**Kick-off: electric two-axis pick and place unit with gripper**

Our assembly-machine customers move small parts between neighbouring stations. They want a ready-made electric unit, with its gripper, in place of pneumatic slides that they have to tune by hand. We expect to sell 150 a year.

**Work**
- Stroke 280 mm horizontal and 150 mm vertical; payload 5 kg. Customers make their own gripper fingers.
- Full cycle there and back, with 1.5 kg, in 1.2 s; two shifts, about 4,000 h a year.
- Top speed 4 m/s on either axis when empty.
- Repeatability 0.02 mm at the tool.
- The tool mount must stand 600 N down, 400 N along the reach and 100 N across, without lasting bend.

**Fit**
- Four M8 bolts on 410 x 118 mm. Stations stand at 180 mm pitch.
- Free room: 1,000 mm above the bed, and 350 mm behind the rear bolts.
- Mass under 45 kg, for two people to lift.
- All lines plug in at the rear: M23 for motor power (560 V link), 15-pin D-sub for encoders, 25-pin D-sub for 24 V signals, and a 6 mm tube with air at 6 bar. The drives and safety relay are in the customer's cabinet.
- The head offers two air lines and two M8 sensor inputs.

**Environment and safety**
- Dry hall, 10 to 35 °C, behind the machine's guard. No fan and no cooling water.
- If power or air fails, the vertical axis must not drop and the gripper must not let go.
- If a drive fails at top speed with full payload, the axis must stop within the unit.
- Greasing and valve changes are done on the machine.

**Money**
- Works cost €6,000 a unit; tooling no more than €5,000 in all.

We are an ordinary machine builder with sheet-metal work, turning, welding, milling, grinding and fitting. Outside suppliers cover castings of every kind, plastics, extrusions, forgings, finishing, electronics and motion components.

**Design reasoning**

## What a 1.2 s cycle asks

A cycle has four vertical and two horizontal strokes. I allow 0.12 s for each vertical stroke, 0.24 s for each horizontal one and 0.12 s for two grips. That leaves 0.12 s for settling.

My mass budget is 4.9 kg for arm, head and gripper, and 5.4 kg for the vertical slide. With 1.5 kg of payload:

- Vertical (Z): a = 4 x 0.15 / 0.12² = 42 m/s². 11.8 kg needs 490 N, or 490 x √(0.48/1.2) = 310 N rms, plus the weight that the springs leave.
- Horizontal (Y): a = 4 x 0.28 / 0.24² = 19 m/s². 6.4 kg needs 124 N, or 78 N rms.

I choose motors of 500 N rated and 1,250 N peak for Z, and 150 N and 400 N for Y.

## Keeping the motors still

At 3,000 cycles an hour for 4,000 h, the slide goes up and down 24 million times a year. Whatever rides on it has to be accelerated each time, and its leads have to bend.

| Option | At the brief's limits | Result |
|---|---|---|
| Ball screws, 20 mm lead | 4 m/s needs 12,000 rpm | rejected |
| Toothed belts, fixed motors | belt stretch lies between motor and tool, with about 20 ms to settle at each stop; the belt wears | rejected |
| Linear motors, Y motor on the slide | over 0.6 kg more moving iron, and a power lead that flexes 24 million times a year | rejected |
| Linear motors, both fixed | the Y motor must face the arm over the whole Z stroke | chosen |

The arm passes right through the housing, which the free room behind allows. Magnets on its side face a fixed Y stator with teeth 190 mm tall: 150 mm of stroke and 40 mm of arm. Its six teeth cover 53 cm² of the magnet row, so 400 N asks 7.6 N/cm² of it. The Z stator has 18 teeth and is screwed to the far wall; twelve magnets on the slide face it. The row covers 190 cm², which gives the peak force at 6.6 N/cm². Both stators pass their heat into aluminium walls.

## Two motors and two guides in 140 mm

The 180 mm pitch has to hold the housing and a head that stands out to one side. Between the two walls' seats I have 110 mm:

motor plate 13.2 + Y stator 25 + gap 0.8 + magnets 4 + arm 9 − rail seat 1 + Y guide 16 + slide 15 + Z guide 28 = 110 mm.

The Z stator and magnets share the depth of the Z guide and slide, between two 15 mm rails 190 mm apart. Four carriages take the magnets' pull, estimated at 3.5 kN. Two ribs, 23 mm deep, stiffen the slide against it.

## The arm at full reach

The tool axis then lies 400 mm ahead of the middle of the front Y carriage.

- 600 N down: 240 N m / 2,250 mm³ = 107 MPa.
- 100 N across: 40 N m / 375 mm³ = 107 MPa.
- 400 N along, 74 mm below and 31 mm beside the arm's middle: 13 + 33 MPa.

Together that is about 260 MPa at worst, against roughly 340 MPa for C45. The arm also carries the magnets' flux, so an aluminium arm would need a separate steel strip. One flat steel bar does both jobs.

About the middle of the four Y carriages, 600 N gives 293 N m, which puts 1.6 kN on the front one. Long carriages of this size have a static rating of about 9 kN. The Z carriages, 120 mm apart on each rail, take the same moment with 1.2 kN each.

## Holding and stopping

A spring-closed rail clamp holds 400 N; the slide, arm and full payload weigh 150 N. Two springs carry part of the weight, each pulling from 3 N at the top to 41 N at the bottom. Both scales are absolute, so the drive can take the load before the clamp opens.

With 5 kg, a failed drive at 4 m/s that keeps pushing brings:

- Y: ½ x 9.9 x 4² + 400 x 0.015 = 85 J, on one 150 J damper at either end.
- Z: ½ x 15.3 x 4² + 1,317 x 0.006 = 130 J, on two 70 J buffers at either end.

The upper buffers screw into two top spacers. I estimate 340 MPa beside their threads, still to be tested. That is too much for 6061, so these are 7075.

## Pieces and processes

At 150 a year, the tooling limit rules out a die for the hood. Milled from solid, it would start as a 28 kg block (250 x 140 x 295 mm) for 4 mm walls. A sand casting needs only a pattern and a core box.

| Pieces | Material | Process, and what it asks |
|---|---|---|
| Base, walls, foot block, Y motor plate | 6061-T6 | milled; seats 1 mm deep locate motors and rails |
| Top spacers | 7075-T6 | milled |
| Hood | A356 | sand cast round one core; outside and screw pads milled |
| Front cover, rear cap | 6061-T6 | milled as channels |
| Rear panel, socket plate, duct cover, head lid | 5052-H32 | laser cut, flat |
| Slide, stop bar, end block, head bracket, head box, adapter | 6061-T6 | milled |
| Manifold, angles, read-head stand | 6061-T6 | milled; manifold cross-drilled |
| Arm | C45 | milled, magnet side ground, nickel plated |
| Z magnet plate | S235 | milled, zinc plated; its thickness sets the air gap |
| Spring posts; springs | 42CrMo4; spring steel | turned; coiled |
| Two circuit boards | FR4 | etched and soldered |

Motors, magnets, guides, clamp, scales, dampers, valves, gripper, hose and connectors are bought.

## Air and leads

A side chain would widen the unit, so the head's two tubes and one cable arch over the top in a corrugated hose. The Y read head's cable and the clamp's tube run in a small chain behind the slide. No motor lead moves.

The gripper's closing valve is open without current, and a non-return valve keeps the air in. A leak or a broken hose tube would still empty it, so the gripper also has closing springs, which keep 45 N on each jaw without air. They cost 50 g, 8 mm of height and some opening force. One manifold has six stations: two for the gripper, one for the clamp, one for its pressure switch and two spare.

## Building against the magnets

1. Dowel the far wall to the base; fit the Z stator, rails and carriages.
2. Build arm and slide as one group, and lower it in with a jig against the magnets' pull.
3. Add stop bar, lower buffers, foot block, spacers, springs and chain.
4. Lower in the near wall with Y stator and valves, then fit the upper buffers.
5. Fit the board, socket plate, end block, head and gripper, then covers and hose.

Six screws free the rear panel, with valves, board and plugs behind it. The Z carriages' grease nipples are reached through the front and rear slots. Changing the Y carriages is a workshop job.

## Check against the brief

One change named below, to the Z buffers, is still missing from the model that follows; release waits for it and for the points left open in the table and under it.

| Target | Verdict |
|---|---|
| 280 x 150 mm | met: Y runs from −165 to 115 mm, Z from −150 to 0 |
| 5 kg payload | met by axes and clamp: 150 N of weight against 500 N rated on Z and 400 N clamped. Missed by the gripper on friction alone: 2 x 125 N x 0.1 / 2 = 12.5 N, or 1.25 kg at rest. Heavier parts, and the 1.5 kg cycle, need fingers that reach under and over the part and round its front and rear: as the slide brakes on its way up, 1.5 kg pulls upward with 1.5 x (42 − 9.8) = 48 N. Whether customers accept such fingers is still to be asked; if not, the gripper must grow |
| 1.2 s cycle | to be tested; rms forces are within the ratings |
| 4 m/s empty | to be tested. The motors' peak forces reach it: √(0.15 x 1,149 / 10.3) = 4.1 m/s on Z, 4.8 m/s on Y; the guides' suppliers must confirm such speeds and accelerations |
| 0.02 mm | to be tested. Under 5 kg the arm sags about 0.11 mm and twists as well, so positions are taught with the load on |
| Tool loads | to be tested; arm about 260 MPa |
| 180 mm pitch | met: 157 mm over head lid and screws |
| 1,000 mm headroom | met: the 1,010 mm hose, its ends at least 350 mm apart, cannot rise above about 895 mm |
| 350 mm behind the bolts | met: 295 mm at the end of the damper's stroke |
| Under 45 kg | met on estimate: about 39 kg summed by piece, over my own budget of 35.6 kg. Steel walls would break the limit |
| Bolts, sockets, air, head ports | met: M8 on 410 x 118 mm, two M23, three D-subs, a 6 mm tube and two head ports of each kind; the gripper takes up both air lines and both sensor inputs |
| No fan or water | to be tested in a hall at 35 °C. Both motors cannot hold rated force together for long; thermistors then derate them |
| Power or air failure | Clamp to be tested; gripper met with fingers that reach round the part as above, missed on friction alone. The clamp holds 2.7 times the load at rest, but the drive must hold the slide on its link's energy until the clamp has closed; whether the link stores enough must be worked out with the drives' maker. How long the gripper keeps its air is open, and a broken hose tube empties it at once; its springs then keep 45 N on each jaw. Neither axis pushes along the jaws, so with flat ledges nothing works against those 45 N. Friction alone would leave 2 x 45 N x 0.1 / 2 = 4.5 N, or 0.46 kg at rest and less while the axes brake, so the manual asks for such fingers for every part |
| Failed drive | Y to be tested; Z missed. At 4 m/s the energy is within the ratings, but on Z by only 10 J of 140. A full-speed Z stop bends the overhanging arm. A Y stop may too: 5 kg x 4² / (2 x 0.015) = 2.7 kN, or about 310 MPa by the sums above, before counting the head's own mass and that the payload hangs lower, under the gripper. How far the arm gives has to be worked out; longer damper strokes or a stronger arm must then keep it straight, unless the buyer, still to be asked, takes a new arm after such a stop. A Z runaway past the drive's speed trip overruns the buffers. Motor and weight, less the springs' mean pull, bring 0.15 x 1,356 + 1,317 x 0.01 = 217 J over the whole stroke, and 5.2 m/s at the buffers. Each end of Z needs a pair rated above both, with 10 mm of stroke to keep the spacers' load as it is; the housing grows taller, and its walls, slots and covers have to be laid out afresh for it |
| Service on the machine | met for greasing and valves |
| €6,000; €5,000 tooling | not costed: quotes for all pieces, the pattern and the core box must be summed before release. The cast hood, flat sheets, one angle used four times and one buffer type serve it |

The hose and small chain still flex on every cycle; their life is to be tested. The guides run about 7,000 km a year on each axis, and the springs' hooks see 725 MPa on every stroke down: both lives have to be calculated from the cycle's loads, and decide the guides' size and the wire.

design.py (build123d, millimetres) builds the pieces and their assembly, and ends with product, the parts list, where each made piece names the folder of its shop programs. Its other words: bodies: what moves as one, the first standing still; joins: how the copies of a body hold; joints: a tree, each at 0 in the pose drawn; springs: their two ends; cables: drawn only; order: each copy with the way it comes from, and how far; show: about six seconds of the product at work; stands: false if it is held, hung or bolted down; mounted: what a wall, door or bench holds; slings: cloth or cord fast to two bodies; yearly: how many are made in a year; spec: the ratings, loads, sizes and flows of such a product; drives: what moves each axis; tools: tool points with their payload. Part 1 of 4:

FILE: design.py
"""Two-axis electric pick and place unit: two fixed linear motors, 280 x 150 mm, 5 kg, with a two-channel head and a gripper."""

import math

from build123d import *


# x runs along the arm from the housing's front face, y across from its middle plane, z up from the floor.
FRONT, REAR, NEAR, FAR, DOWN, UP = (-1, 0, 0), (1, 0, 0), (0, -1, 0), (0, 1, 0), (0, 0, -1), (0, 0, 1)


def pair(middle, half):
    return middle - half, middle + half


def row(middle, pitch, count):
    return [middle + (k - (count - 1) / 2) * pitch for k in range(count)]


def grid(us, vs):
    return [(u, v) for u in us for v in vs]


def at_x(x, points):
    return [(x, y, z) for y, z in points]


def at_y(y, points):
    return [(x, y, z) for x, z in points]


def at_z(z, points):
    return [(x, y, z) for x, y in points]


# ---------------------------------------------------------------- sizes

# Screws: pitch, clearance hole, counterbore, head diameter, key
PITCH = {2: 0.4, 3: 0.5, 4: 0.7, 5: 0.8, 6: 1, 8: 1.25}
CLEAR = {2: 2.4, 3: 3.4, 4: 4.5, 5: 5.5, 6: 6.6, 8: 9}
COUNTERBORE = {3: 6.5, 4: 8, 5: 10, 6: 11, 8: 15}
CAP_HEAD = {2: 3.8, 3: 5.5, 4: 7, 5: 8.5, 6: 10}
BUTTON_HEAD = {3: 5.7, 4: 7.6, 6: 10.5}
SUNK_HEAD = 2.24  # ISO 10642, times the thread
KEY = {2: 1.5, 3: 2.5, 4: 3, 5: 4, 6: 5}
G18_D, G18_PITCH, G18_CORE = 9.73, 0.907, 8.8  # pipe thread G1/8
LEAD_IN = 0.4
PRESS, SLIP, PILOT = -0.02, 0.03, 0.2  # holes under and over a dowel's size
SEAT, SEAT_PLAY = 1, 0.1  # depth and play of the seats that locate rails, stators and carriages

Z_RANGE, Y_RANGE, JAW_STROKE = (-150, 0), (-165, 115), 6
Y_OVERTRAVEL, Z_OVERTRAVEL = 2, 0.5

# Base plate
BASE_X, BASE_T, WIDTH, BASE_R = (-33, 397), 18, 140, 2
HALF = WIDTH / 2
BASE_END_X = (BASE_X[0] + 10, BASE_X[1] - 10)
MOUNT_HOLES = grid(BASE_END_X, pair(0, 59))  # M8, to the machine
BASE_PIN_D, BASE_PINS = 5, [(BASE_END_X[0], 0), *grid(BASE_END_X[1:], (-45, 0, 45))]
BASE_POCKET_X, BASE_POCKET_Y, BASE_POCKET_DEPTH = (85, 199), (-48, 24), 8

# The Z motor's lead passes under the rear carriage in a covered duct
DUCT_X, DUCT_Y, DUCT_DEPTH, DUCT_R = (170, 280), (35, 47), 10, 5.5
DUCT_COVER_X, DUCT_COVER_Y, DUCT_COVER_T, DUCT_SCREWS = (206, 255), (26, 51), 2, grid((222, 250), [30.5])

# Housing
LENGTH, HEIGHT, BEVEL, SKIN = 323, 400, 10, 4
SEAM, SKIN_PLAY = 0.5, 0.1
FLANGE_T, PAD_D = 5.1, 14  # the covers' thickness at their screws; the cast hood has milled pads there
FRONT_SEAM_Z, TOP_SEAM_X = 105, 250
FIELD = ((30, BASE_T), (59, 346), (LENGTH, 368))  # edge of the walls' bare field
SLOT_Y, SLOT_Z, SLOT_R = (-18, 12), (101, 323), 2.5  # corner radius
SIDE_SCREW_X, TOP_SCREW_Z = 20.5, 377
HOOD_SCREWS = [(SIDE_SCREW_X, 133), (222, TOP_SCREW_Z)]
COVER_SCREWS = [(SIDE_SCREW_X, 61)]
CAP_SCREWS = grid(pair(287, 22.5), [TOP_SCREW_Z])

# Walls and cross pieces
WALL_T, WALL_FRONT, WALL_TOP = 16, 13, 387
INNER = HALF - WALL_T
RECESS = FLANGE_T + SKIN_PLAY
WALL_SCREW_X, WALL_SCREW_Y, WALL_SCREW_SINK = (55, 160, 225, 295), 62, 6.5
WALL_PINS, WALL_PIN_D, WALL_PIN_SLOT = grid((80, 265), [WALL_SCREW_Y]), 6, 12  # the far wall alone is dowelled to the base, in a hole and a slot
PIN_DEPTH = 10
NEAR_POCKET_X, NEAR_POCKET_Z, FAR_POCKET_X, FAR_POCKET_Z = (45, 302), (43, 106), (264, 290), (43, 371)
POCKET_DEPTH, POCKET_R = 6, 9
FOOT_X, FOOT_W, FOOT_H, FOOT_PITCH, FOOT_PIN_D, FOOT_WAY_W = 118, 38, 14, 22, 5, 4.2
FOOT_Z = BASE_T + FOOT_H / 2
FOOT_NOTCH_Y, FOOT_NOTCH_DEPTH = (8, 32), 7  # the slide dips into it when it falls on its buffers
SPACER_SPAN, SPACER_SIDES, SPACER_H, SPACER_Z, SPACER_PITCH = 202, (-33, 22), 12, 380, 22  # its sides lie so far from its dowels

# Both motors: four magnets to three wound teeth; each magnet lies in a groove that gives the pole pitch
MAGNET_T, MAGNET_SEAT, AIR_GAP = 4.5, 0.5, 0.8
MAGNET_RISE = MAGNET_T - MAGNET_SEAT
TOOTH_H, YOKE_T, COIL_GAP, COIL_H, COIL_END, POTTING_END, POTTING_SIDE = 18, 7, 0.4, 17, 7.5, 3, 1.5
STATOR_T = TOOTH_H + YOKE_T
LUG_W, LUG_L = 24, 12  # where the leads and the thermistor leave the potting
Z_POLE, Z_MAGNET_W, Z_MAGNETS = 14.4, 12, 12  # three whole groups of four, so that the teeth's pulls cancel
Y_POLE, Y_MAGNET_W = 17.4, 14.5
Z_TOOTH_PITCH, Z_TOOTH_W, Z_TEETH, Z_STACK, Z_MOTOR_Z = Z_POLE * 4 / 3, 8, 18, 110, 208
Y_TOOTH_PITCH, Y_TOOTH_W, Y_TEETH, Y_STACK, Y_MOTOR_X, Y_MOTOR_Z = Y_POLE * 4 / 3, 10, 6, 190, 153, 221
Z_CORE_L, Y_CORE_L = Z_TEETH * Z_TOOTH_PITCH, Y_TEETH * Y_TOOTH_PITCH
Z_CORE_SCREWS = grid(row(-Z_TOOTH_PITCH, 3 * Z_TOOTH_PITCH, 6), [0])  # along and across the core
Y_CORE_SCREWS = grid(pair(0, 1.5 * Y_TOOTH_PITCH), row(0, 70, 3))

# Arm; its own x runs from its front end, y from its magnet face
ARM_X, ARM_Y, ARM_Z = -215, -12, 296
ARM_L, ARM_H, ARM_T = 765, 40, 9
HEAD_X, END_X = 39, 730  # middles of the two bolt patterns
ARM_SCREWS, ARM_PINS, ARM_PIN_D = grid(pair(0, 25), pair(0, 11)), grid(pair(0, 16), [0]), 5
ARM_PIN_DEPTH, ARM_PIN_VENT_D = 5, 3.5
ARM_SPOTS, ARM_SPOT_D, ARM_SPOT_DEPTH = grid((114, 658), [11]), 7, 0.5
Y_MAGNETS, Y_MAGNET_L, Y_TRACK_X = 29, 38, 388
END_BLOCK_X, END_BLOCK_T, END_LIP_H, END_LIP_T = (-31, 35), 10, 10, 12
END_HEEL_H, END_HEEL_T = 7, 9  # under the lip's far edge, in line with the rear damper

# Y guide: 15 mm miniature rail and long, self-lubricating carriages (MLG15); the rail stays in them to the end of the dampers' stroke
Y_RAIL_L, Y_RAIL_W, Y_RAIL_H, Y_RAIL_BORE, Y_RAIL_X = 560, 15, 10, 4.5, 382
Y_RAIL_HOLES = row(-5, 40, 14)
Y_BLOCK_L, Y_BLOCK_W, Y_GUIDE_H, Y_BLOCK_LIFT = 57, 32, 16, 4
Y_BLOCK_HOLES = grid(pair(0, 12.5), pair(0, 12.5))
Y_BLOCK_X = row(0, 59, 4)

# Z guide: 15 mm profile rails and carriages (HGH15CA), and a rail brake
Z_RAIL_L, Z_RAIL_W, Z_RAIL_H, Z_RAIL_BORE, Z_RAIL_Z, Z_RAIL_SPAN = 344, 15, 15, 5.3, 200, 190
Z_RAIL_HOLES = row(0, 60, 6)
Z_BLOCK_L, Z_BLOCK_W, Z_GUIDE_H, Z_BLOCK_LIFT, Z_BLOCK_PORT_D = 61.4, 34, 28, 4.3, 4.5
Z_BLOCK_HOLES = grid(pair(0, 13), pair(0, 13))
Z_BLOCKS = grid(pair(0, Z_RAIL_SPAN / 2), pair(0, 60))
BRAKE_L, BRAKE_W, BRAKE_HOLES = 58, 55, grid(pair(-14, 7.5), pair(0, 7.5))
BRAKE_PORT = (BRAKE_L / 2, -22.5, 13)  # in its upper end
BRAKE_GAP = 1  # between its body and the rail; its pads float across by as much
BRAKE_PAD_L, BRAKE_PAD_T, BRAKE_PAD_Z = 24, 6, (6, 14.5)
BALL_PLAY = 0.05

# Z slide; its own y runs from the seat of the Y carriages
SLIDE_X, SLIDE_Z, SLIDE_W, SLIDE_H, SLIDE_R = 142, 275, 236, 182, 3
SLIDE_Y = ARM_Y + ARM_T - SEAT + Y_GUIDE_H
Z_SEAT_Y = INNER + SEAT
SLIDE_BACK = Z_SEAT_Y - Z_GUIDE_H - SLIDE_Y
SLIDE_MID = (SLIDE_BACK - SEAT) / 2
ARM_ON_SLIDE = ARM_Z - SLIDE_Z
SLIDE_RIB_W, SLIDE_RIB_H, SLIDE_RIBS = 14, 24, pair(0, 60)  # against the magnets' pull of 3.5 kN
EAR_X, EAR_BACKS = 145, (-SEAT, -4)  # the ribs run on to the rear: the lower one takes the springs, the upper one the Y read head
GREASE_Y, GREASE_D = (-19, -15), 7  # a nipple in each end of each rib feeds the Z carriage behind it, and is reached through a slot
IRON_W, IRON_H, IRON_T, IRON_PLAY = 114, 178, 5, 0.5
IRON_Y = Z_SEAT_Y - STATOR_T - AIR_GAP - MAGNET_RISE - IRON_T - SLIDE_Y
IRON_SCREWS, IRON_SCREW_Y = grid(pair(0, 36), (-72, -34, 47, 78)), 4
Y_BLOCK_GRIP, Z_BLOCK_SCREW_Y, Y_BLOCK_THREAD, Z_BLOCK_THREAD = 4.5, 7.5, 4, 5
Z_RAIL_X = pair(SLIDE_X, Z_RAIL_SPAN / 2)
SPACER_X = pair(SLIDE_X, SPACER_SPAN / 2)

# Y motor plate
PLATE_W, PLATE_H, PLATE_R = 170, 210, 10
PLATE_T = Z_SEAT_Y + ARM_Y - MAGNET_RISE - AIR_GAP - STATOR_T
PLATE_SCREWS = grid(pair(0, 78), row(0, 85, 3))
M5_SINK = 5.5

# Hydraulic buffers, two under the slide's lower rib and two over its upper one; their stroke ends before the arm meets its slots' ends
BUFFER_D, BUFFER_PITCH, BUFFER_L, BUFFER_KEY, BUFFER_PLUNGER_D, BUFFER_STROKE = 22, 1.5, 45, 8, 14, 6
BUFFER_NUT_HEX, BUFFER_NUT_T, BUFFER_Y, FALL_BUFFER_SPAN = 27, 6, -3.5, 150
FALL_BUFFERS = grid(pair(SLIDE_X, FALL_BUFFER_SPAN / 2), [BUFFER_Y])
FALL_BUFFER_Z = SLIDE_Z + SLIDE_RIBS[0] - SLIDE_RIB_W / 2 + Z_RANGE[0] - Z_OVERTRAVEL - BUFFER_STROKE
TOP_BUFFER_Z = SLIDE_Z + SLIDE_RIBS[1] + SLIDE_RIB_W / 2 + Z_RANGE[1] + Z_OVERTRAVEL + BUFFER_STROKE
BOSS_X, BOSS_W, BOSS_Y, BOSS_Z = -9, 34, (-19, 10), -18  # on the top spacer
TOP_BUFFERS = grid([x + BOSS_X for x in SPACER_X], [BUFFER_Y])

# Stop bar, with a damper sunk in each end; it stays inside the covers, and the front plunger reaches out through the slot
PLUNGER_D, DAMPER_STROKE = 9, 15
DAMPER_D, DAMPER_PITCH, DAMPER_L, DAMPER_THREAD, PLUNGER_HEAD = 20, 1.5, 60, 20, 6  # the head still stands out at the end of the stroke
BAR_H, BAR_T, BAR_Z = 22, 24, -11
BAR_END_W, BAR_END_L, BAR_DAMPER = 25, 68, (-16.5, -1.5)  # its square ends lie before and behind the Y stator
BAR_SCREWS, BAR_PINS, BAR_PIN_D, BAR_PIN_DEPTH = grid((*pair(0, 50), *pair(0, 18)), [0]), grid(pair(0, 68), [0]), 6, 8

# Counterbalance: each spring pulls with 3 N at the top of the stroke and 41 N at its foot, where its hooks bear 725 MPa
POST_D, POST_L, POST_GROOVE_D, POST_GROOVE_W, POST_GROOVES = 17, 36, 9, 2, (10, 33)  # the coils meet the post before a hook can lift out of its groove
POST_X, TOP_POST_Z = 278, 378
SPRING_D, SPRING_WIRE, SPRING_COILS, SPRING_FREE = 20, 1.8, 70, 161
HOOK_REACH = (POST_GROOVE_D + SPRING_WIRE) / 2
SPRING_L = TOP_POST_Z - SLIDE_Z - SLIDE_RIBS[0] + 2 * HOOK_REACH

# Absolute measuring systems: magnetic tapes, and read heads that are set to their gap on a foil, in wide holes
TAPE_W, TAPE_T, READ_GAP, SETTING_D = 10, 1.3, 0.3, 4
Y_TAPE_L, Y_TAPE_X, Y_TAPE_Z = 350, 519, 14
Y_READER_X, Y_READER_BACK, Y_READER_MID, Y_READER_SCREWS = (119, 155), -4.5, -8.5, (130, 140)  # on the slide
Y_READER_NOTCH, Y_READER_NOTCH_W, Y_READER_THREAD = -10.5, 6.5, 7
Z_READER_X, Z_READER_L, Z_READER_H, Z_READER_PITCH = 18, 28, 14, 18
Z_TAPE_L = Z_RANGE[1] - Z_RANGE[0] + 2 * (Z_OVERTRAVEL + BUFFER_STROKE) + Z_READER_L  # it lies under the whole head to the end of the buffers' stroke
Z_TAPE_Z, TOE_W, TOE_R = (SLIDE_H - Z_TAPE_L) / 2, 10, 8.5  # it runs from the slide's top edge down on to a toe
Z_READER_Z = SLIDE_Z + Z_TAPE_Z + sum(Z_RANGE) / 2
STAND_W, STAND_L, STAND_FOOT_T, STAND_PITCH = 10, 52, 8, 40
STAND_H = INNER - SLIDE_Y - SLIDE_MID - Z_READER_H / 2
LOOP_PLUG_SPAN, LOOP_PLUG_W, LOOP_PLUG_LUG_T = (6, 40), 10, 2
Y_PLUG_AT, Z_PLUG_AT = (289, 170), (244, -26)  # each read head's cable ends in a plug, on the near wall and on the base

# Energy chain for the Y read head's cable and the brake's tube; its own origin is the middle of its bend
CHAIN_AT, CHAIN_R, CHAIN_H, CHAIN_W, CHAIN_WALL, CHAIN_FIXED_Z = (271, -31, 215), 38, 10, 15, 1.2, 230
CHAIN_ENDS = ((-1, SLIDE_Z + SLIDE_RIBS[1]), (1, CHAIN_FIXED_Z))
TUBE_D, TUBE_BORE, TUBE_HOLE = 4, 2.5, (114.5, 82)  # the tube passes through the slide

# One kind of angle holds the chain's ends and the distribution board
ANGLE_L, ANGLE_W, ANGLE_T, ANGLE_FOOT_T, ANGLE_SCREWS = 25, 14, 6, 4, grid((13, 21), [0])
ANGLE_REACH = INNER + CHAIN_AT[1]
ANGLE_THREADS = grid(pair(0, 3.5), [ANGLE_REACH])
ANGLE_SEAT_X, ANGLE_SEAT_Y = CHAIN_AT[0] - CHAIN_R + CHAIN_H / 2 + ANGLE_T - SLIDE_X, CHAIN_AT[1] + ANGLE_REACH - SLIDE_Y

# Clips on the walls for the Y motor's lead, the supply tube, the signal lead and the Z read head's lead
MOTOR_LEAD_D, SUPPLY_D, SIGNAL_LEAD_D, READER_LEAD_D = 7, 6, 5, 4
CLIP_W, CLIP_T, CLIP_REACH = 10, 0.8, 11
MOTOR_CLIPS_AT, TUBE_CLIPS_AT, SIGNAL_CLIPS_AT, READER_CLIPS_AT = grid((180, 210), [35]), [(264, 190)], [(310, 170)], [(26, 48)]

# Valve manifold with six stations; the valves face the rear panel
MANIFOLD_X, MANIFOLD_Z, MANIFOLD_W, MANIFOLD_L, MANIFOLD_T = 276, 340, 32, 90, 24
STATIONS = row(0, 11, 6)
SWITCH_STATION, BRAKE_STATION, SPARE_STATIONS, GRIPPER_STATIONS = STATIONS[0], STATIONS[1], STATIONS[2:4], STATIONS[4:]  # the gripper's: open, shut
PORT_D, OUTLET_X, EXHAUST_X, SUPPLY_X, GALLERY_Y, SUPPLY_L = 3, -7.5, -0.5, 9, 10, 75
EXHAUST_D, EXHAUST_THREAD, SILENCER_Z, SUPPLY_FITTING_L = 5, 8, 11, 24
VALVE_W, VALVE_H, VALVE_FOOT, VALVE_SCREW_X = 10, 13, 4, pair(0, 12.5)
MANIFOLD_SCREWS = grid([19], pair(0, 22))

# The socket plate stays on; the rear panel above it lifts off over the arm
PANEL_X, PANEL_T, PANEL_W, REAR_SLOT_Y = 317, 3, 128.5, (-24, SLOT_Y[1])  # the end block enters the slot
SOCKET_PLATE_SCREWS, PANEL_SCREWS = grid(pair(0, 59.5), (30, 93)), grid(pair(0, 59.5), (125, 245, 360))
EARTH_AT, WASHER_T, WASHER_D, EARTH_LUG_L, EARTH_LUG_D = (281, 28), 0.8, {4: 8, 6: 10}, 14, 4.5

# Sockets
MOTOR_SOCKETS, SOCKET_HOLE_D, SOCKET_FLANGE, SOCKET_FLANGE_T = grid(pair(0, 32), [42]), 20, 28, 3  # M23
SOCKET_SCREWS, SOCKET_L, SOCKET_BACK = grid(pair(0, 11.3), pair(0, 11.3)), 48, 14
MOTOR_PLUG_D, MOTOR_PLUG_L, MOTOR_PLUG_THREAD, MOTOR_PLUG_GRIP = 22, 20, 18, 8  # M18 x 1
DSUB = {15: (39.2, 33.3, 27.5), 25: (53, 47, 41.3)}  # DIN 41652: flange, screw pitch, rear shell
DSUB_H, DSUB_SHELL_H, DSUB_PLAY, DSUB_T, DSUB_BACK = 12.5, 10.7, 1, 1, 10
DSUB_AT = {15: grid(pair(0, 32), [69]), 25: [(22, 88)]}
INLET, INLET_D, INLET_L, INLET_HEX, INLET_NUT_T = (-42, 90), 12, 20, 14, 4  # bulkhead union M12 x 1

# Boards; sockets are JST XH, by their number of ways
BOARD_T, STANDOFF_H, SOCKET_H, SIDE_SOCKET_H, SIDE_SOCKET_REACH = 1.6, 8, 10, 6, 12
BOARD_X, BOARD_Z, BOARD_L, BOARD_W, BOARD_ANGLES = 297, 295, 120, 36, pair(0, 32)
BOARD_HOLES = [(0, middle + v) for middle in BOARD_ANGLES for v, _ in ANGLE_THREADS]
*VALVE_SOCKETS, SWITCH_SOCKET = grid([-11.5], row(0, 11, 4))  # brake, gripper open, gripper shut; pressure switch
IO_SOCKET, HOSE_SOCKET = grid([0], pair(0, 50.5))
HEAD_BOARD_L, HEAD_BOARD_W, HEAD_BOARD_AT = 58, 35, (10, 40)
HEAD_BOARD_HOLES = [(-25, -13), (25, -13), (23, 13)]
HEAD_IN_SOCKET, HEAD_OUT_SOCKETS = (20, 0), grid([7], pair(0, 8))

# Head bracket; its own origin is the middle of the arm's front bolt pattern
HEAD_SIDES, BRACKET_TOP, UPRIGHT_T = (-39, 43), 27, 17
TOOL_PLATE_T, TOOL_PLATE_W, TOOL_LIP_W, TOOL_LIP_H = 11, 84, 13.5, 9
TOOL_AT, TOOL_SCREWS, TONGUE_W, TONGUE_H = (-5, 36), grid([-27.5], pair(0, 28)) + grid([27.5], pair(0, 18)), 14, 1.5
TOOL_PINS, TOOL_PIN_D, TOOL_PIN_DEPTH, TONGUE_PLAY = grid(pair(0, 17), [0]), 4, 6, 0.4  # dowels locate the adapter and the gripper
BAR_X = (ARM_X + HEAD_X + HEAD_SIDES[1] + Y_RANGE[1] + Y_OVERTRAVEL + DAMPER_STROKE + PLUNGER_HEAD - SLIDE_X,
         ARM_X + END_X + END_BLOCK_X[0] + Y_RANGE[0] - Y_OVERTRAVEL - DAMPER_STROKE - PLUNGER_HEAD - SLIDE_X)

# Head box; its own origin is on its near bottom edge
BOX_Z, BOX_W, BOX_H, LID_T = 5, 78, 77, 2
BOX_WALL, ROOM_X, ROOM_Z, ROOM_R = 4, (-30, 40), (4, 67), 9
BOX_SCREWS = grid(pair(0, 10), [10])
LID_SCREWS = grid((HEAD_SIDES[0] + 4, HEAD_SIDES[1] - 3.5), (3.5, BOX_H - 4))
SENSOR_PORTS, AIR_PORTS = grid(pair(41, 10.5), [54]), grid(pair(41, 21.5), [22])  # M8 x 1, M5
BOX_HOSE, BOX_SPARE_THREADS = (0, 32), grid([21], (4, 68))
FITTING_L, ELBOW_REACH, ELBOW_LEG, SENSOR_SOCKET_L, SENSOR_PLUG_L = 16, 14, 18, 11, 41
TIE_D, TIE_TUBES, TIE_LEADS, TIE_HEADS = 8.8, (-1.25, 2.05), (2.85, 1.3), (120, 120, 0)  # two tubes and two leads in each tie

# Gripper and its adapter
ADAPTER_L, ADAPTER_W, ADAPTER_H, ADAPTER_FLANGE, ADAPTER_REAR = 68, 64, 43, 10, 23
WINDOW_X, WINDOW_DEPTH, WINDOW_FLOOR, WINDOW_R = (-13, 9), 18, 5, 3.5
RELIEF_Y, RELIEF_DEPTH = -20, 8  # room for the elbows
GRIPPER_W, GRIPPER_L, GRIPPER_H, GRIPPER_NECK_L, GRIPPER_NECK_H = 36, 76, 48, 52, 27  # the neck also houses the closing springs
GRIPPER_SCREWS, GRIPPER_PORTS = grid([0], pair(0, 21)), grid(pair(0, 12), [-15])
GRIPPER_PINS = [(-12, -8), (12, 8)]
JAW_W, JAW_H, JAW_L, JAW_RIBS, SWITCH_D, SWITCH_L, SWITCHES = 14, 13, 30, row(6.5, 4, 3), 3, 22, grid(pair(0, 12), [-36])
SWITCH_SCREW_Y, SWITCH_POINT = 28, 17
JAW_MAGNET_D, JAW_MAGNETS = 2, [(-5, SWITCH_POINT), (5, SWITCH_POINT + JAW_STROKE)]

# Hose (NW36) and its holders
HOSE_D, HOSE_ROOT_D, HOSE_WALL, RIB_PITCH, RIB_CREST, RIB_ROOT = 42.5, 37.5, 0.8, 4.6, 2, 1.3
HOSE_X, HOSE_LEAD = 288, 40
HOSE_BOW = [(-1, 0, 145), (-26, 1, 249), (-109, 8, 333), (-221, 17, 359), (-322, 25, 336), (-400, 32, 277), (-445, 35, 195), (-462, 37, 105)]  # from its foot
HOLDER_L, HOLDER_W, HOLDER_H, HOLDER_GRIP, HOLDER_SCREWS = 52, 62, 26, 24, grid(pair(0, 22), pair(0, 27))
SHELL_D, SHELL_H, SHELL_FLOOR, HOSE_WAY_D, LINE_Y = 47, 22, 5, 30, (-8, 0, 8)

# Where the links stand
SLIDE = Pos(SLIDE_X, SLIDE_Y, SLIDE_Z)
ARM = Pos(ARM_X, ARM_Y, ARM_Z)
HEAD, END = ARM * Pos(HEAD_X, 0, 0), ARM * Pos(END_X, 0, 0)
BOX = HEAD * Pos(0, UPRIGHT_T, BOX_Z)
TOOL = HEAD * Pos(*TOOL_AT, -ARM_H / 2 - TOOL_PLATE_T)
GRIPPER = TOOL * Pos(0, 0, SEAT - ADAPTER_H)
HOSE_FOOT, HOSE_HEAD = Pos(HOSE_X, 0, HEIGHT), BOX * Pos(*BOX_HOSE, BOX_H)
HOSE = HOSE_FOOT * Pos(0, 0, SHELL_FLOOR)
PLATE = Pos(Y_MOTOR_X, -Z_SEAT_Y, Y_MOTOR_Z)
MANIFOLD = Pos(MANIFOLD_X, MANIFOLD_W / 2 - INNER, MANIFOLD_Z) * Rot(0, 0, -90)
STAND = Pos(Z_READER_X, INNER, Z_READER_Z)


def stood(point, way, along=None):
    """A place whose z points the given way, and whose x runs along."""
    return Location(Plane(point, x_dir=along, z_dir=way))


def seats(points, way, on=Pos(), along=None):
    return [on * stood(point, way, along) for point in points]


def spot(place, x=0, y=0, z=0):
    return tuple((place * Pos(x, y, z)).position)


Z_STATOR = stood((SLIDE_X, Z_SEAT_Y, Z_MOTOR_Z), NEAR, UP)
Y_STATOR = PLATE * stood((0, PLATE_T, 0), FAR, REAR)
BRAKE = stood((Z_RAIL_X[1], Z_SEAT_Y, SLIDE_Z), NEAR, UP)
Y_RAIL = ARM * stood((Y_RAIL_X, ARM_T - SEAT, 0), FAR, REAR)
BAR = SLIDE * Pos(0, 0, BAR_Z)
BOARD = stood((BOARD_X, INNER - ANGLE_REACH, BOARD_Z), REAR, FAR)
HEAD_BOARD = BOX * stood((HEAD_BOARD_AT[0], BOX_WALL + STANDOFF_H, HEAD_BOARD_AT[1]), FAR, REAR)
Z_RAILS = seats(at_y(Z_SEAT_Y, grid(Z_RAIL_X, [Z_RAIL_Z])), NEAR, along=UP)
CHAIN = Pos(*CHAIN_AT)
ANGLE_ON_SLIDE = stood((ANGLE_SEAT_X, ANGLE_SEAT_Y, SLIDE_RIBS[1]), NEAR, FRONT)
NEAR_ANGLE = stood((CHAIN_AT[0] + CHAIN_R - CHAIN_H / 2, -INNER, CHAIN_FIXED_Z), FAR, FRONT)
FAR_ANGLES = seats([(BOARD_X - ANGLE_T, INNER, BOARD_Z + z) for z in BOARD_ANGLES], NEAR, along=REAR)
POSTS = [stood((POST_X, SLIDE_Y + EAR_BACKS[0], SLIDE_Z + SLIDE_RIBS[0]), FAR), stood((POST_X, INNER, TOP_POST_Z), NEAR)]
PANEL_FACE = PANEL_X + PANEL_T

# Hole patterns that two pieces share
FOOT_SCREWS = grid(pair(FOOT_X, FOOT_PITCH / 2), [FOOT_Z])
SPACER_PINS = grid(SPACER_X, [SPACER_Z])
SPACER_SCREWS = [(x, SPACER_Z) for middle in SPACER_X for x in pair(middle, SPACER_PITCH / 2)]
Z_MOTOR_SCREWS = [(SLIDE_X, Z_MOTOR_Z + along) for along, _ in Z_CORE_SCREWS]
Z_RAIL_SCREWS = grid(Z_RAIL_X, [Z_RAIL_Z + z for z in Z_RAIL_HOLES])
STAND_SCREWS = grid([Z_READER_X], pair(Z_READER_Z, STAND_PITCH / 2))
Z_BLOCK_SCREWS = [(x + u, z + v) for x, z in Z_BLOCKS for u, v in Z_BLOCK_HOLES] + [(Z_RAIL_SPAN / 2 + v, u) for u, v in BRAKE_HOLES]
Y_BLOCK_SCREWS = [(x + u, ARM_ON_SLIDE + v) for x in Y_BLOCK_X for u, v in Y_BLOCK_HOLES]
Y_READER_HOLES = grid(Y_READER_SCREWS, [Y_READER_MID])
NIPPLES = [((x, y, z), way) for y, z in zip(GREASE_Y, SLIDE_RIBS) for x, way in ((-SLIDE_W / 2, FRONT), (EAR_X, REAR))]
HEAD_BOARD_POSTS = [(HEAD_BOARD_AT[0] + u, HEAD_BOARD_AT[1] - v) for u, v in HEAD_BOARD_HOLES]
M23_SCREWS = [(y + u, z + v) for y, z in MOTOR_SOCKETS for u, v in SOCKET_SCREWS]
DSUB_SCREWS = [(y, z) for ways, places in DSUB_AT.items() for middle, z in places for y in pair(middle, DSUB[ways][1] / 2)]


def angle_screws(angle, origin=(0, 0, 0)):
    """Where an angle's screws enter the piece that has this origin."""
    return [Vector(spot(angle, x, y)) - Vector(origin) for x, y in ANGLE_SCREWS]


def field_x(z):
    (x0, z0), (x1, z1), _ = FIELD
    return x0 + (x1 - x0) * (z - z0) / (z1 - z0)


def field_z(x):
    _, (x0, z0), (x1, z1) = FIELD
    return z0 + (z1 - z0) * (x - x0) / (x1 - x0)


# Side outlines of the three dark covers
HOOD_FOOT, HOOD_REAR, COVER_TOP, CAP_FRONT = FRONT_SEAM_Z + SEAM / 2, TOP_SEAM_X - SEAM / 2, FRONT_SEAM_Z - SEAM / 2, TOP_SEAM_X + SEAM / 2
COVER_FOOT = BASE_T + SEAM / 2
HOOD_SIDE = [(0, HOOD_FOOT), (field_x(HOOD_FOOT) - SEAM, HOOD_FOOT), (FIELD[1][0] - SEAM, FIELD[1][1] + SEAM),
             (HOOD_REAR, field_z(HOOD_REAR) + SEAM), (HOOD_REAR, HEIGHT), (0, HEIGHT)]
COVER_SIDE = [(0, COVER_FOOT), (field_x(COVER_FOOT) - SEAM, COVER_FOOT), (field_x(COVER_TOP) - SEAM, COVER_TOP), (0, COVER_TOP)]
CAP_SIDE = [(CAP_FRONT, field_z(CAP_FRONT) + SEAM), (LENGTH, field_z(LENGTH) + SEAM), (LENGTH, HEIGHT), (CAP_FRONT, HEIGHT)]


# ---------------------------------------------------------------- features

FROM_TOP, FROM_FOOT = (Align.CENTER, Align.CENTER, Align.MAX), (Align.CENTER, Align.CENTER, Align.MIN)


def block(xs, ys, zs, mode=Mode.ADD):
    with Locations(tuple(sum(ends) / 2 for ends in (xs, ys, zs))):
        Box(*(abs(ends[1] - ends[0]) for ends in (xs, ys, zs)), mode=mode)


def cut(xs, ys, zs):
    block(xs, ys, zs, Mode.SUBTRACT)


def rounded(plane, us, vs, radius):
    with BuildSketch(plane) as outline:
        with Locations((sum(us) / 2, sum(vs) / 2)):
            RectangleRounded(us[1] - us[0], vs[1] - vs[0], radius)
    return outline.sketch


def side_pocket(xs, zs, ys, radius):
    extrude(rounded(Plane.XZ.offset(-min(ys)), xs, zs, radius), abs(ys[1] - ys[0]), dir=FAR, mode=Mode.SUBTRACT)


def seat_for(place, length, width, depth, radius=SEAT):
    """A locating seat with its lead-in, in the face that the place stands on."""
    for over, deep, taper in ((0, depth, 0), (LEAD_IN, LEAD_IN, 45)):
        extrude(rounded(Plane(place), pair(0, length / 2 + over), pair(0, (width + SEAT_PLAY) / 2 + over), radius + over), -deep, taper=taper, mode=Mode.SUBTRACT)


def drilled(points, way, d, depth):
    """Holes into the face that looks the given way."""
    with Locations(*seats(points, way)):
        Cylinder(d / 2, depth, align=FROM_TOP, mode=Mode.SUBTRACT)


def sunk(points, way, d, mouth):
    with Locations(*seats(points, way)):
        Cone(d / 2, mouth / 2, (mouth - d) / 2, align=FROM_TOP, mode=Mode.SUBTRACT)


def pointed(points, way, d, depth):
    """Blind holes that end in the drill's point."""
    drilled(points, way, d, depth)
    with Locations(*[seat * Pos(0, 0, -depth) for seat in seats(points, way)]):
        Cone(0, d / 2, 0.3 * d, align=FROM_TOP, mode=Mode.SUBTRACT)


def tapped(points, way, size, depth):
    """Blind threads; the core hole goes two pitches deeper."""
    drilled(points, way, size, depth)
    drilled(points, way, size - PITCH[size], depth + 2 * PITCH[size])


def reamed(points, way, d, depth, blind=False):
    drilled(points, way, d, depth)
    sunk(points, way, d, d + 2 * LEAD_IN)
    if blind:
        pointed(points, way, round(d) - 0.2, depth + 0.5)


def counterbored(points, way, size, depth, sink):
    drilled(points, way, CLEAR[size], depth)
    drilled(points, way, COUNTERBORE[size], sink)


def countersunk(points, way, size, depth):
    drilled(points, way, CLEAR[size], depth)
    sunk(points, way, CLEAR[size], SUNK_HEAD * size)


def stepped(*steps):
    """Round steps along z: diameter, from, to."""
    for d, start, end in steps:
        with Locations((0, 0, start)):
            Cylinder(d / 2, end - start, align=FROM_FOOT)


def hexagon(across, start, end, mode=Mode.ADD):
    with BuildSketch(Plane.XY.offset(start)) as outline:
        RegularPolygon(across / 2, 6, major_radius=False)
    extrude(outline.sketch, end - start, mode=mode)


def cover_blank(side):
    """The housing's bevelled outside, within one cover's side outline."""
    with BuildPart() as blank:
        block((0, LENGTH), pair(0, HALF), (0, HEIGHT))
        chamfer(blank.edges().filter_by(Axis.X).group_by(Axis.Z)[-1] + blank.edges().filter_by(Axis.Z).group_by(Axis.X)[0], BEVEL)
        with BuildSketch(Plane.XZ):
            Polygon(*side, align=None)
        extrude(amount=WIDTH, both=True, mode=Mode.INTERSECT)
    return blank.part


def cover_screws(points):
    for y, way in ((-HALF, NEAR), (HALF, FAR)):
        countersunk(at_y(y, points), way, 4, FLANGE_T + 1)


# ---------------------------------------------------------------- frame

def make_base_plate():
    with BuildPart() as base:
        extrude(rounded(Plane.XY, BASE_X, pair(0, HALF), BASE_R), BASE_T)
        extrude(rounded(Plane.XY, BASE_POCKET_X, BASE_POCKET_Y, POCKET_R), BASE_POCKET_DEPTH, mode=Mode.SUBTRACT)
        extrude(rounded(Plane.XY.offset(BASE_T), DUCT_X, DUCT_Y, DUCT_R), -DUCT_DEPTH, mode=Mode.SUBTRACT)
        counterbored(at_z(BASE_T, MOUNT_HOLES), UP, 8, BASE_T, 9)
        reamed(at_z(BASE_T, BASE_PINS), UP, BASE_PIN_D, BASE_T)
        counterbored(at_z(0, grid(WALL_SCREW_X, pair(0, WALL_SCREW_Y))), DOWN, 6, BASE_T, WALL_SCREW_SINK + WASHER_T)
        reamed(at_z(BASE_T, WALL_PINS[:1]), UP, WALL_PIN_D + SLIP, BASE_T)
        seat_for(Pos(*WALL_PINS[1], BASE_T), WALL_PIN_SLOT, WALL_PIN_D + SLIP - SEAT_PLAY, PIN_DEPTH + 1, 2.5)
        drilled(at_z(BASE_T, FALL_BUFFERS), UP, BUFFER_D, BASE_T)
        tapped(at_z(BASE_T, [*DUCT_SCREWS, Z_PLUG_AT]), UP, 3, 7.5)
    return base.part


def make_duct_cover():
    with BuildPart() as cover:
        extrude(rounded(Plane.XY, DUCT_COVER_X, DUCT_COVER_Y, BASE_R), DUCT_COVER_T)
        drilled(at_z(0, DUCT_SCREWS), DOWN, CLEAR[3], DUCT_COVER_T)
    return cover.part


def wall_blank(side):
    """What both walls share. y runs from the inner face; side is -1 for the near wall and 1 for the far one."""
    out, inward, outer, recess = (0, side, 0), (0, -side, 0), side * WALL_T, side * (WALL_T - RECESS)
    with BuildPart() as wall:
        block((WALL_FRONT, PANEL_X), (0, recess), (BASE_T, WALL_TOP))
        with BuildSketch(Plane.XZ.offset(-recess)):
            Polygon(*FIELD[::-1], (LENGTH, BASE_T), align=None)
        extrude(amount=RECESS, dir=out)
        drilled(at_y(recess, HOOD_SCREWS + COVER_SCREWS + CAP_SCREWS), out, 4, WALL_T)
        counterbored(at_y(recess, SPACER_SCREWS), out, 5, WALL_T, M5_SINK)
        counterbored(at_y(outer, FOOT_SCREWS), out, 6, WALL_T, 6.5)
        for y, way in ((outer, out), (0, inward)):
            reamed(at_y(y, [(FOOT_X, FOOT_Z)]), way, FOOT_PIN_D + SLIP, WALL_T)
        edge = [side * (WALL_SCREW_Y - INNER)]
        tapped(at_z(BASE_T, grid(WALL_SCREW_X, edge)), DOWN, 6, 16)
        tapped([(PANEL_X, y - side * INNER, z) for y, z in SOCKET_PLATE_SCREWS + PANEL_SCREWS if y * side > 0], REAR, 4, 9)
        tapped(at_y(0, [EARTH_AT]), inward, 4, 10)
    return wall.part


def make_near_wall():
    """Carries the Y stator and takes its heat. It stands on the base, the foot dowel locates it, and the spacers' dowels only lead it on."""
    with BuildPart() as wall:
        add(wall_blank(-1))
        seat_for(stood((Y_MOTOR_X, 0, Y_MOTOR_Z), FAR, REAR), PLATE_W + SEAT_PLAY, PLATE_H, SEAT, POCKET_R)
        side_pocket(NEAR_POCKET_X, NEAR_POCKET_Z, (0, -POCKET_DEPTH), POCKET_R)
        reamed(at_y(0, SPACER_PINS), FAR, FOOT_PIN_D + PILOT, WALL_T)
        tapped([(Y_MOTOR_X + x, -SEAT, Y_MOTOR_Z + z) for x, z in PLATE_SCREWS], FAR, 5, 10)
        tapped([(MANIFOLD_X + x, 0, MANIFOLD_Z + z) for x, z in MANIFOLD_SCREWS], FAR, 4, 9.5)
        tapped(at_y(0, MOTOR_CLIPS_AT + TUBE_CLIPS_AT), FAR, 4, 8)
        tapped([*angle_screws(NEAR_ANGLE, (0, -INNER, 0)), *at_y(0, [Y_PLUG_AT])], FAR, 3, 7.5)
    return wall.part


def make_far_wall():
    """Carries the Z stator and both Z rails."""
    with BuildPart() as wall:
        add(wall_blank(1))
        seat_for(stood((SLIDE_X, 0, Z_MOTOR_Z + Z_CORE_L / 2), NEAR, UP), 2 * (Z_CORE_L + 4), Z_STACK, SEAT, 3.5)
        for x in Z_RAIL_X:
            seat_for(stood((x, 0, Z_RAIL_Z), NEAR, UP), Z_RAIL_L + 7, Z_RAIL_W, SEAT, 3.5)
        side_pocket(FAR_POCKET_X, FAR_POCKET_Z, (0, POCKET_DEPTH), POCKET_R)
        reamed(at_z(BASE_T, [(x, y - INNER) for x, y in WALL_PINS]), DOWN, WALL_PIN_D + PRESS, PIN_DEPTH, blind=True)
        reamed(at_y(0, SPACER_PINS), NEAR, FOOT_PIN_D + SLIP, WALL_T)
        counterbored(at_y(WALL_T, Z_MOTOR_SCREWS), FAR, 5, WALL_T, M5_SINK)
        tapped(at_y(SEAT, Z_RAIL_SCREWS), NEAR, 4, 7.5)
        tapped(at_y(0, SIGNAL_CLIPS_AT + READER_CLIPS_AT), NEAR, 4, 8)
        tapped([point for angle in FAR_ANGLES for point in angle_screws(angle, (0, INNER, 0))], NEAR, 3, 7.5)
        drilled(at_y(0, STAND_SCREWS), NEAR, 4, WALL_T)
        drilled([(POST_X, 0, TOP_POST_Z)], NEAR, 6, WALL_T)
    return wall.part


def make_foot_block():
    """Ties the walls together at the bottom; the Z encoder's cable is laid in its groove."""
    with BuildPart() as foot:
        Box(FOOT_W, 2 * INNER, FOOT_H)
        cut(pair(0, FOOT_W), FOOT_NOTCH_Y, (FOOT_H / 2 - FOOT_NOTCH_DEPTH, FOOT_H))
        for y, way in ((-INNER, NEAR), (INNER, FAR)):
            tapped(at_y(y, grid(pair(0, FOOT_PITCH / 2), [0])), way, 6, 13)
            reamed([(0, y, 0)], way, FOOT_PIN_D + PRESS, PIN_DEPTH, blind=True)
        cut(pair(0, FOOT_W), pair(Z_PLUG_AT[1], FOOT_WAY_W / 2), (FOOT_H / 2 - FOOT_NOTCH_DEPTH, FOOT_H))
    return foot.part


def make_top_spacer():
    """Ties the walls together at the top; one of the slide's upper buffers is screwed through its boss."""
    with BuildPart() as spacer:
        block(SPACER_SIDES, pair(0, INNER), pair(0, SPACER_H / 2))
        block(pair(BOSS_X, BOSS_W / 2), BOSS_Y, (BOSS_Z, 0))
        for y, way in ((-INNER, NEAR), (INNER, FAR)):
            tapped(at_y(y, grid(pair(0, SPACER_PITCH / 2), [0])), way, 5, 12.5)
            reamed([(0, y, 0)], way, FOOT_PIN_D + PRESS, PIN_DEPTH, blind=True)
        drilled([(BOSS_X, BUFFER_Y, BOSS_Z)], DOWN, BUFFER_D, SPACER_H / 2 - BOSS_Z)
    return spacer.part


def make_motor_plate():
    """Holds the Y stator; its thickness sets the air gap."""
    with BuildPart() as plate:
        extrude(rounded(Plane.XZ, pair(0, PLATE_W / 2), pair(0, PLATE_H / 2), PLATE_R), PLATE_T, dir=FAR)
        counterbored(at_y(PLATE_T, PLATE_SCREWS), FAR, 5, PLATE_T, M5_SINK)
        counterbored(at_y(0, Y_CORE_SCREWS), NEAR, 5, PLATE_T, M5_SINK)
    return plate.part


def make_reader_stand():
    with BuildPart() as stand:
        block(pair(0, STAND_W / 2), (-STAND_FOOT_T, 0), pair(0, STAND_L / 2))
        block(pair(0, STAND_W / 2), (-STAND_H, 0), pair(0, Z_READER_L / 2))
        drilled(at_y(0, grid([0], pair(0, STAND_PITCH / 2))), FAR, CLEAR[4], STAND_FOOT_T)
        tapped(at_y(-STAND_H, grid([0], pair(0, Z_READER_PITCH / 2))), NEAR, 3, 7.5)
    return stand.part


def make_angle():
    with BuildPart() as angle:
        block((0, ANGLE_L), pair(0, ANGLE_W / 2), (0, ANGLE_FOOT_T))
        block((0, ANGLE_T), pair(0, ANGLE_W / 2), (0, ANGLE_REACH + CHAIN_W / 2))
        countersunk(at_z(ANGLE_FOOT_T, ANGLE_SCREWS), UP, 3, ANGLE_FOOT_T)
        drilled(at_x(0, ANGLE_THREADS), FRONT, 3, ANGLE_T)
    return angle.part


def make_manifold():
    """A supply gallery from below and an exhaust gallery right through. The brake's outlet, in the lower end, also feeds the pressure switch."""
    with BuildPart() as manifold:
        block(pair(0, MANIFOLD_W / 2), (0, MANIFOLD_T), pair(0, MANIFOLD_L / 2))
        supply, brake = at_z(-MANIFOLD_L / 2, [(SUPPLY_X, GALLERY_Y)]), at_z(-MANIFOLD_L / 2, [(OUTLET_X, GALLERY_Y)])
        pointed(supply, DOWN, G18_CORE, SUPPLY_L)
        drilled(supply, DOWN, G18_D, 8)
        drilled([(EXHAUST_X, GALLERY_Y, MANIFOLD_L / 2)], UP, EXHAUST_D, MANIFOLD_L)
        for end, way in ((-1, DOWN), (1, UP)):
            drilled([(EXHAUST_X, GALLERY_Y, end * MANIFOLD_L / 2)], way, 6, EXHAUST_THREAD)
        side, back = at_x(-MANIFOLD_W / 2, grid([GALLERY_Y], GRIPPER_STATIONS)), at_y(0, grid([OUTLET_X], SPARE_STATIONS))
        for outlets, way, reach in ((brake, DOWN, MANIFOLD_L / 2 + BRAKE_STATION), (side, FRONT, MANIFOLD_W / 2 + OUTLET_X), (back, NEAR, GALLERY_Y)):
            pointed(outlets, way, 5 - PITCH[5], reach + PORT_D / 2 + 0.5)
            drilled(outlets, way, 5, 5.5)
        drilled([(EXHAUST_X, 0, SILENCER_Z)], NEAR, 5, 5.5)
        pointed([(EXHAUST_X, 0, SILENCER_Z)], NEAR, 5 - PITCH[5], GALLERY_Y)
        ports = grid([OUTLET_X], STATIONS) + grid((EXHAUST_X, SUPPLY_X), STATIONS[1:])
        drilled(at_y(MANIFOLD_T, ports), FAR, PORT_D, MANIFOLD_T - GALLERY_Y)
        tapped(at_y(MANIFOLD_T, grid(VALVE_SCREW_X, STATIONS)), FAR, 2, 5)
        drilled(at_x(-MANIFOLD_W / 2, MANIFOLD_SCREWS), FRONT, CLEAR[4], MANIFOLD_W)
    return manifold.part


def rear_sheet(heights, screws):
    """Lies flat, its x across the housing and its y up."""
    with BuildPart() as sheet:
        extrude(rounded(Plane.XY, pair(0, PANEL_W / 2), heights, BASE_R), PANEL_T)
        extrude(rounded(Plane.XY, REAR_SLOT_Y, SLOT_Z, SLOT_R), PANEL_T, mode=Mode.SUBTRACT)
        drilled(at_z(PANEL_T, screws), UP, CLEAR[4], PANEL_T)
    return sheet.part


def make_rear_panel():
    """Carries nothing; behind it lie the valves, the board, the springs, the chain and all plugs."""
    return rear_sheet((HOOD_FOOT, WALL_TOP - SEAM), PANEL_SCREWS)


def make_socket_plate():
    with BuildPart() as plate:
        add(rear_sheet((COVER_FOOT, COVER_TOP), SOCKET_PLATE_SCREWS))
        with BuildSketch():
            for ways, places in DSUB_AT.items():
                with Locations(*places):
                    RectangleRounded(DSUB[ways][2] + DSUB_PLAY, DSUB_SHELL_H + DSUB_PLAY, 2)
        extrude(amount=PANEL_T, mode=Mode.SUBTRACT)
        for points, d in ((MOTOR_SOCKETS, SOCKET_HOLE_D), ([INLET], INLET_D + 0.5), (M23_SCREWS + DSUB_SCREWS, 3)):
            drilled(at_z(PANEL_T, points), UP, d, PANEL_T)
    return plate.part

def hood_room(stock=0):
    """The hood's inside, with rounded corners for the sand core; stock is left on the screws' pads."""
    bevel, half, top = BEVEL - SKIN * (2 - math.sqrt(2)), HALF - SKIN, HEIGHT - SKIN
    with BuildPart() as room:
        with BuildSketch(Plane.YZ) as across:
            Polygon((-half, 0), (half, 0), (half, top - bevel), (half - bevel, top), (bevel - half, top), (-half, top - bevel), align=None)
            fillet(across.vertices().sort_by(Axis.Y)[2:], SKIN)
        extrude(amount=LENGTH)
        with BuildSketch() as plan:
            Polygon((LENGTH, -half), (LENGTH, half), (SKIN + bevel, half), (SKIN, half - bevel), (SKIN, bevel - half), (SKIN + bevel, -half), align=None)
            fillet(plan.vertices().sort_by(Axis.X)[:4], SKIN)
        extrude(amount=HEIGHT, mode=Mode.INTERSECT)
        extrude(rounded(Plane.XZ, (SKIN - 0.2, 2 * LENGTH), (-HEIGHT, top + 0.2), SKIN), WIDTH, both=True, mode=Mode.INTERSECT)
        for y, way in ((-HALF, NEAR), (HALF, FAR)):
            drilled(at_y(y, HOOD_SCREWS), way, PAD_D, FLANGE_T + stock)
    return room.part


def make_hood():
    with BuildPart() as hood:
        add(cover_blank(HOOD_SIDE))
        add(hood_room(), mode=Mode.SUBTRACT)
        extrude(rounded(Plane.YZ, SLOT_Y, SLOT_Z, SLOT_R), 2 * SKIN, mode=Mode.SUBTRACT)
        cover_screws(HOOD_SCREWS)
    return hood.part


def make_front_cover():
    with BuildPart() as cover:
        add(cover_blank(COVER_SIDE))
        cut((SKIN, LENGTH), pair(0, INNER), (0, HEIGHT))
        cut((WALL_FRONT - SEAM, LENGTH), pair(0, HALF - FLANGE_T), (0, HEIGHT))
        extrude(rounded(Plane.YZ, SLOT_Y, SLOT_Z, SLOT_R), 2 * SKIN, mode=Mode.SUBTRACT)
        cover_screws(COVER_SCREWS)
    return cover.part


def make_rear_cap():
    """Rests on both walls and carries the hose."""
    with BuildPart() as cap:
        add(cover_blank(CAP_SIDE))
        cut((0, LENGTH), pair(0, HALF - FLANGE_T), (0, WALL_TOP))
        reamed([(HOSE_X, 0, HEIGHT)], UP, HOSE_WAY_D, HEIGHT - WALL_TOP)
        drilled([(HOSE_X + x, y, HEIGHT) for x, y in HOLDER_SCREWS], UP, 4, HEIGHT - WALL_TOP)
        cover_screws(CAP_SCREWS)
    return cap.part


def bare_board(length, width, holes):
    with BuildPart() as board:
        with BuildSketch():
            Rectangle(length, width)
        extrude(amount=BOARD_T)
        drilled(at_z(BOARD_T, holes), UP, 3.2, BOARD_T)
    return board.part


def make_distribution_board():
    return bare_board(BOARD_W, BOARD_L, BOARD_HOLES)


def make_head_board():
    return bare_board(HEAD_BOARD_L, HEAD_BOARD_W, HEAD_BOARD_HOLES)


# ---------------------------------------------------------------- Z slide

def make_z_slide():
    """The Y carriages, the stop bar and two ribs on its near face; on its far one the magnet plate, the brake and the Z carriages, of which the front pair has a seat."""
    half, bed, raised = SLIDE_W / 2, (IRON_W + IRON_PLAY) / 2, SLIDE_BACK + SEAT
    with BuildPart() as slide:
        with BuildSketch(Plane.XZ.offset(SEAT)) as outline:
            RectangleRounded(SLIDE_W, SLIDE_H, SLIDE_R)
            with Locations((TOE_W / 2 - half, Z_TAPE_Z)):
                Rectangle(TOE_W, Z_TAPE_L)
            fillet(outline.vertices().sort_by_distance((TOE_W - half, -SLIDE_H / 2, 0))[0], TOE_R)
        extrude(amount=raised + SEAT, dir=FAR)
        cut((0, SLIDE_W), (SLIDE_BACK, raised), pair(0, SLIDE_H))
        cut(pair(0, bed), (IRON_Y, raised), pair(0, SLIDE_H))
        for z, back in zip(SLIDE_RIBS, EAR_BACKS):
            block((-half, half), (-SLIDE_RIB_H, 0), pair(z, SLIDE_RIB_W / 2))
            block((half, EAR_X), (-SLIDE_RIB_H, back), pair(z, SLIDE_RIB_W / 2))
        seat_for(stood((0, -SEAT, ARM_ON_SLIDE), NEAR, REAR), 2 * SLIDE_W, Y_BLOCK_W, SEAT)
        seat_for(stood((0, -SEAT, BAR_Z), NEAR, REAR), 2 * SLIDE_W, BAR_H, SEAT)
        seat_for(stood((-Z_RAIL_SPAN / 2, raised, 0), FAR, UP), 2 * SLIDE_H, Z_BLOCK_W, SEAT)
        cut(pair(ANGLE_SEAT_X - ANGLE_L / 2, (ANGLE_L + IRON_PLAY) / 2), (-SLIDE_RIB_H, ANGLE_SEAT_Y), pair(SLIDE_RIBS[1], SLIDE_RIB_W))
        cut((half, half + Y_READER_NOTCH_W), (Y_READER_NOTCH, 0), pair(SLIDE_RIBS[1], SLIDE_RIB_W))
        counterbored(at_y(-SEAT, Z_BLOCK_SCREWS), NEAR, 4, raised + SEAT, Z_BLOCK_SCREW_Y + SEAT)
        counterbored(at_y(-SEAT, IRON_SCREWS), NEAR, 4, raised + SEAT, IRON_SCREW_Y + SEAT)
        counterbored(at_y(raised, Y_BLOCK_SCREWS), FAR, 3, raised, raised - Y_BLOCK_GRIP)
        drilled([(x, 0, BAR_Z) for x, _ in BAR_SCREWS], NEAR, 5, raised)
        reamed([(x, 0, BAR_Z) for x, _ in BAR_PINS], NEAR, BAR_PIN_D + PRESS, BAR_PIN_DEPTH, blind=True)
        drilled(at_y(-SEAT, [TUBE_HOLE]), NEAR, CLEAR[4], raised + SEAT)
        drilled(at_z(SLIDE_RIBS[1] + SLIDE_RIB_W / 2, Y_READER_HOLES), UP, SETTING_D, SLIDE_RIB_W)
        tapped(angle_screws(ANGLE_ON_SLIDE), NEAR, 3, 7.5)
        tapped([(POST_X - SLIDE_X, EAR_BACKS[0], SLIDE_RIBS[0])], FAR, 6, 10.5)
        for (x, y, z), way in NIPPLES:
            carriage = way[0] * Z_RAIL_SPAN / 2
            drilled([(x, y, z)], way, 6, 7)
            pointed([(x, y, z)], way, 6 - PITCH[6], abs(x - carriage))
            pointed([(carriage, SLIDE_BACK, z)], FAR, GREASE_D, SLIDE_BACK - y)
    return slide.part


def make_magnet_plate():
    """Back iron of the Z magnets; its thickness sets the air gap."""
    with BuildPart() as plate:
        extrude(rounded(Plane.XZ, pair(0, IRON_W / 2), pair(0, IRON_H / 2), BASE_R), IRON_T, dir=FAR)
        with Locations(*at_y(IRON_T, grid([0], row(0, Z_POLE, Z_MAGNETS)))):
            Box(2 * IRON_W, 2 * MAGNET_SEAT, Z_MAGNET_W + SEAT_PLAY, mode=Mode.SUBTRACT)
        drilled(at_y(0, IRON_SCREWS), NEAR, 4, IRON_T)
    return plate.part


def make_stop_bar():
    """A damper in each end faces a slot; two dowels take their thrust."""
    (near, far), heights = (pair(middle, BAR_END_W / 2) for middle in BAR_DAMPER)
    with BuildPart() as bar:
        block(BAR_X, (near, far), heights)
        cut((BAR_X[0] + BAR_END_L, BAR_X[1] - BAR_END_L), (near, -BAR_T), heights)
        block(pair(0, SLIDE_W / 2), (-BAR_T, 0), pair(0, BAR_H / 2))
        counterbored(at_y(-BAR_T, BAR_SCREWS), NEAR, 5, BAR_T, 6)
        reamed(at_y(0, BAR_PINS), FAR, BAR_PIN_D + SLIP, BAR_PIN_DEPTH + 1, blind=True)
        for x, way in zip(BAR_X, (FRONT, REAR)):
            drilled(at_x(x, [BAR_DAMPER]), way, DAMPER_D, DAMPER_THREAD + 2 * DAMPER_PITCH)
            pointed(at_x(x, [BAR_DAMPER]), way, DAMPER_D - DAMPER_PITCH, DAMPER_L)
    return bar.part


def make_spring_post():
    with BuildPart() as post:
        Cylinder(POST_D / 2, POST_L, align=FROM_FOOT)
        chamfer(post.edges().filter_by(GeomType.CIRCLE), 0.5)
        with BuildSketch(Plane.XZ):
            with Locations(*grid([POST_D / 2], POST_GROOVES)):
                Rectangle(POST_D - POST_GROOVE_D, POST_GROOVE_W)
        revolve(axis=Axis.Z, mode=Mode.SUBTRACT)
        drilled([(0, 0, POST_L)], UP, CLEAR[6], POST_L)
    return post.part


def make_spring():
    hook = (SPRING_D - SPRING_WIRE) / 2
    coils = 2 * hook - SPRING_WIRE
    with BuildPart() as spring:
        stepped((SPRING_D, coils, SPRING_L - coils))
        drilled([(0, 0, 0)], DOWN, SPRING_D - 2 * SPRING_WIRE, SPRING_L)
        for z, way in ((hook, 1), (SPRING_L - hook, -1)):
            with Locations(stood((0, 0, z), FAR)):
                Torus(hook, SPRING_WIRE / 2 - 0.02)
            with Locations((hook, 0, z)):
                Cylinder(SPRING_WIRE / 2 - 0.1, hook, align=FROM_FOOT if way > 0 else FROM_TOP)
        block(pair(0, SPRING_D), pair(0, SPRING_D), (0, SPRING_L), Mode.INTERSECT)
    return spring.part
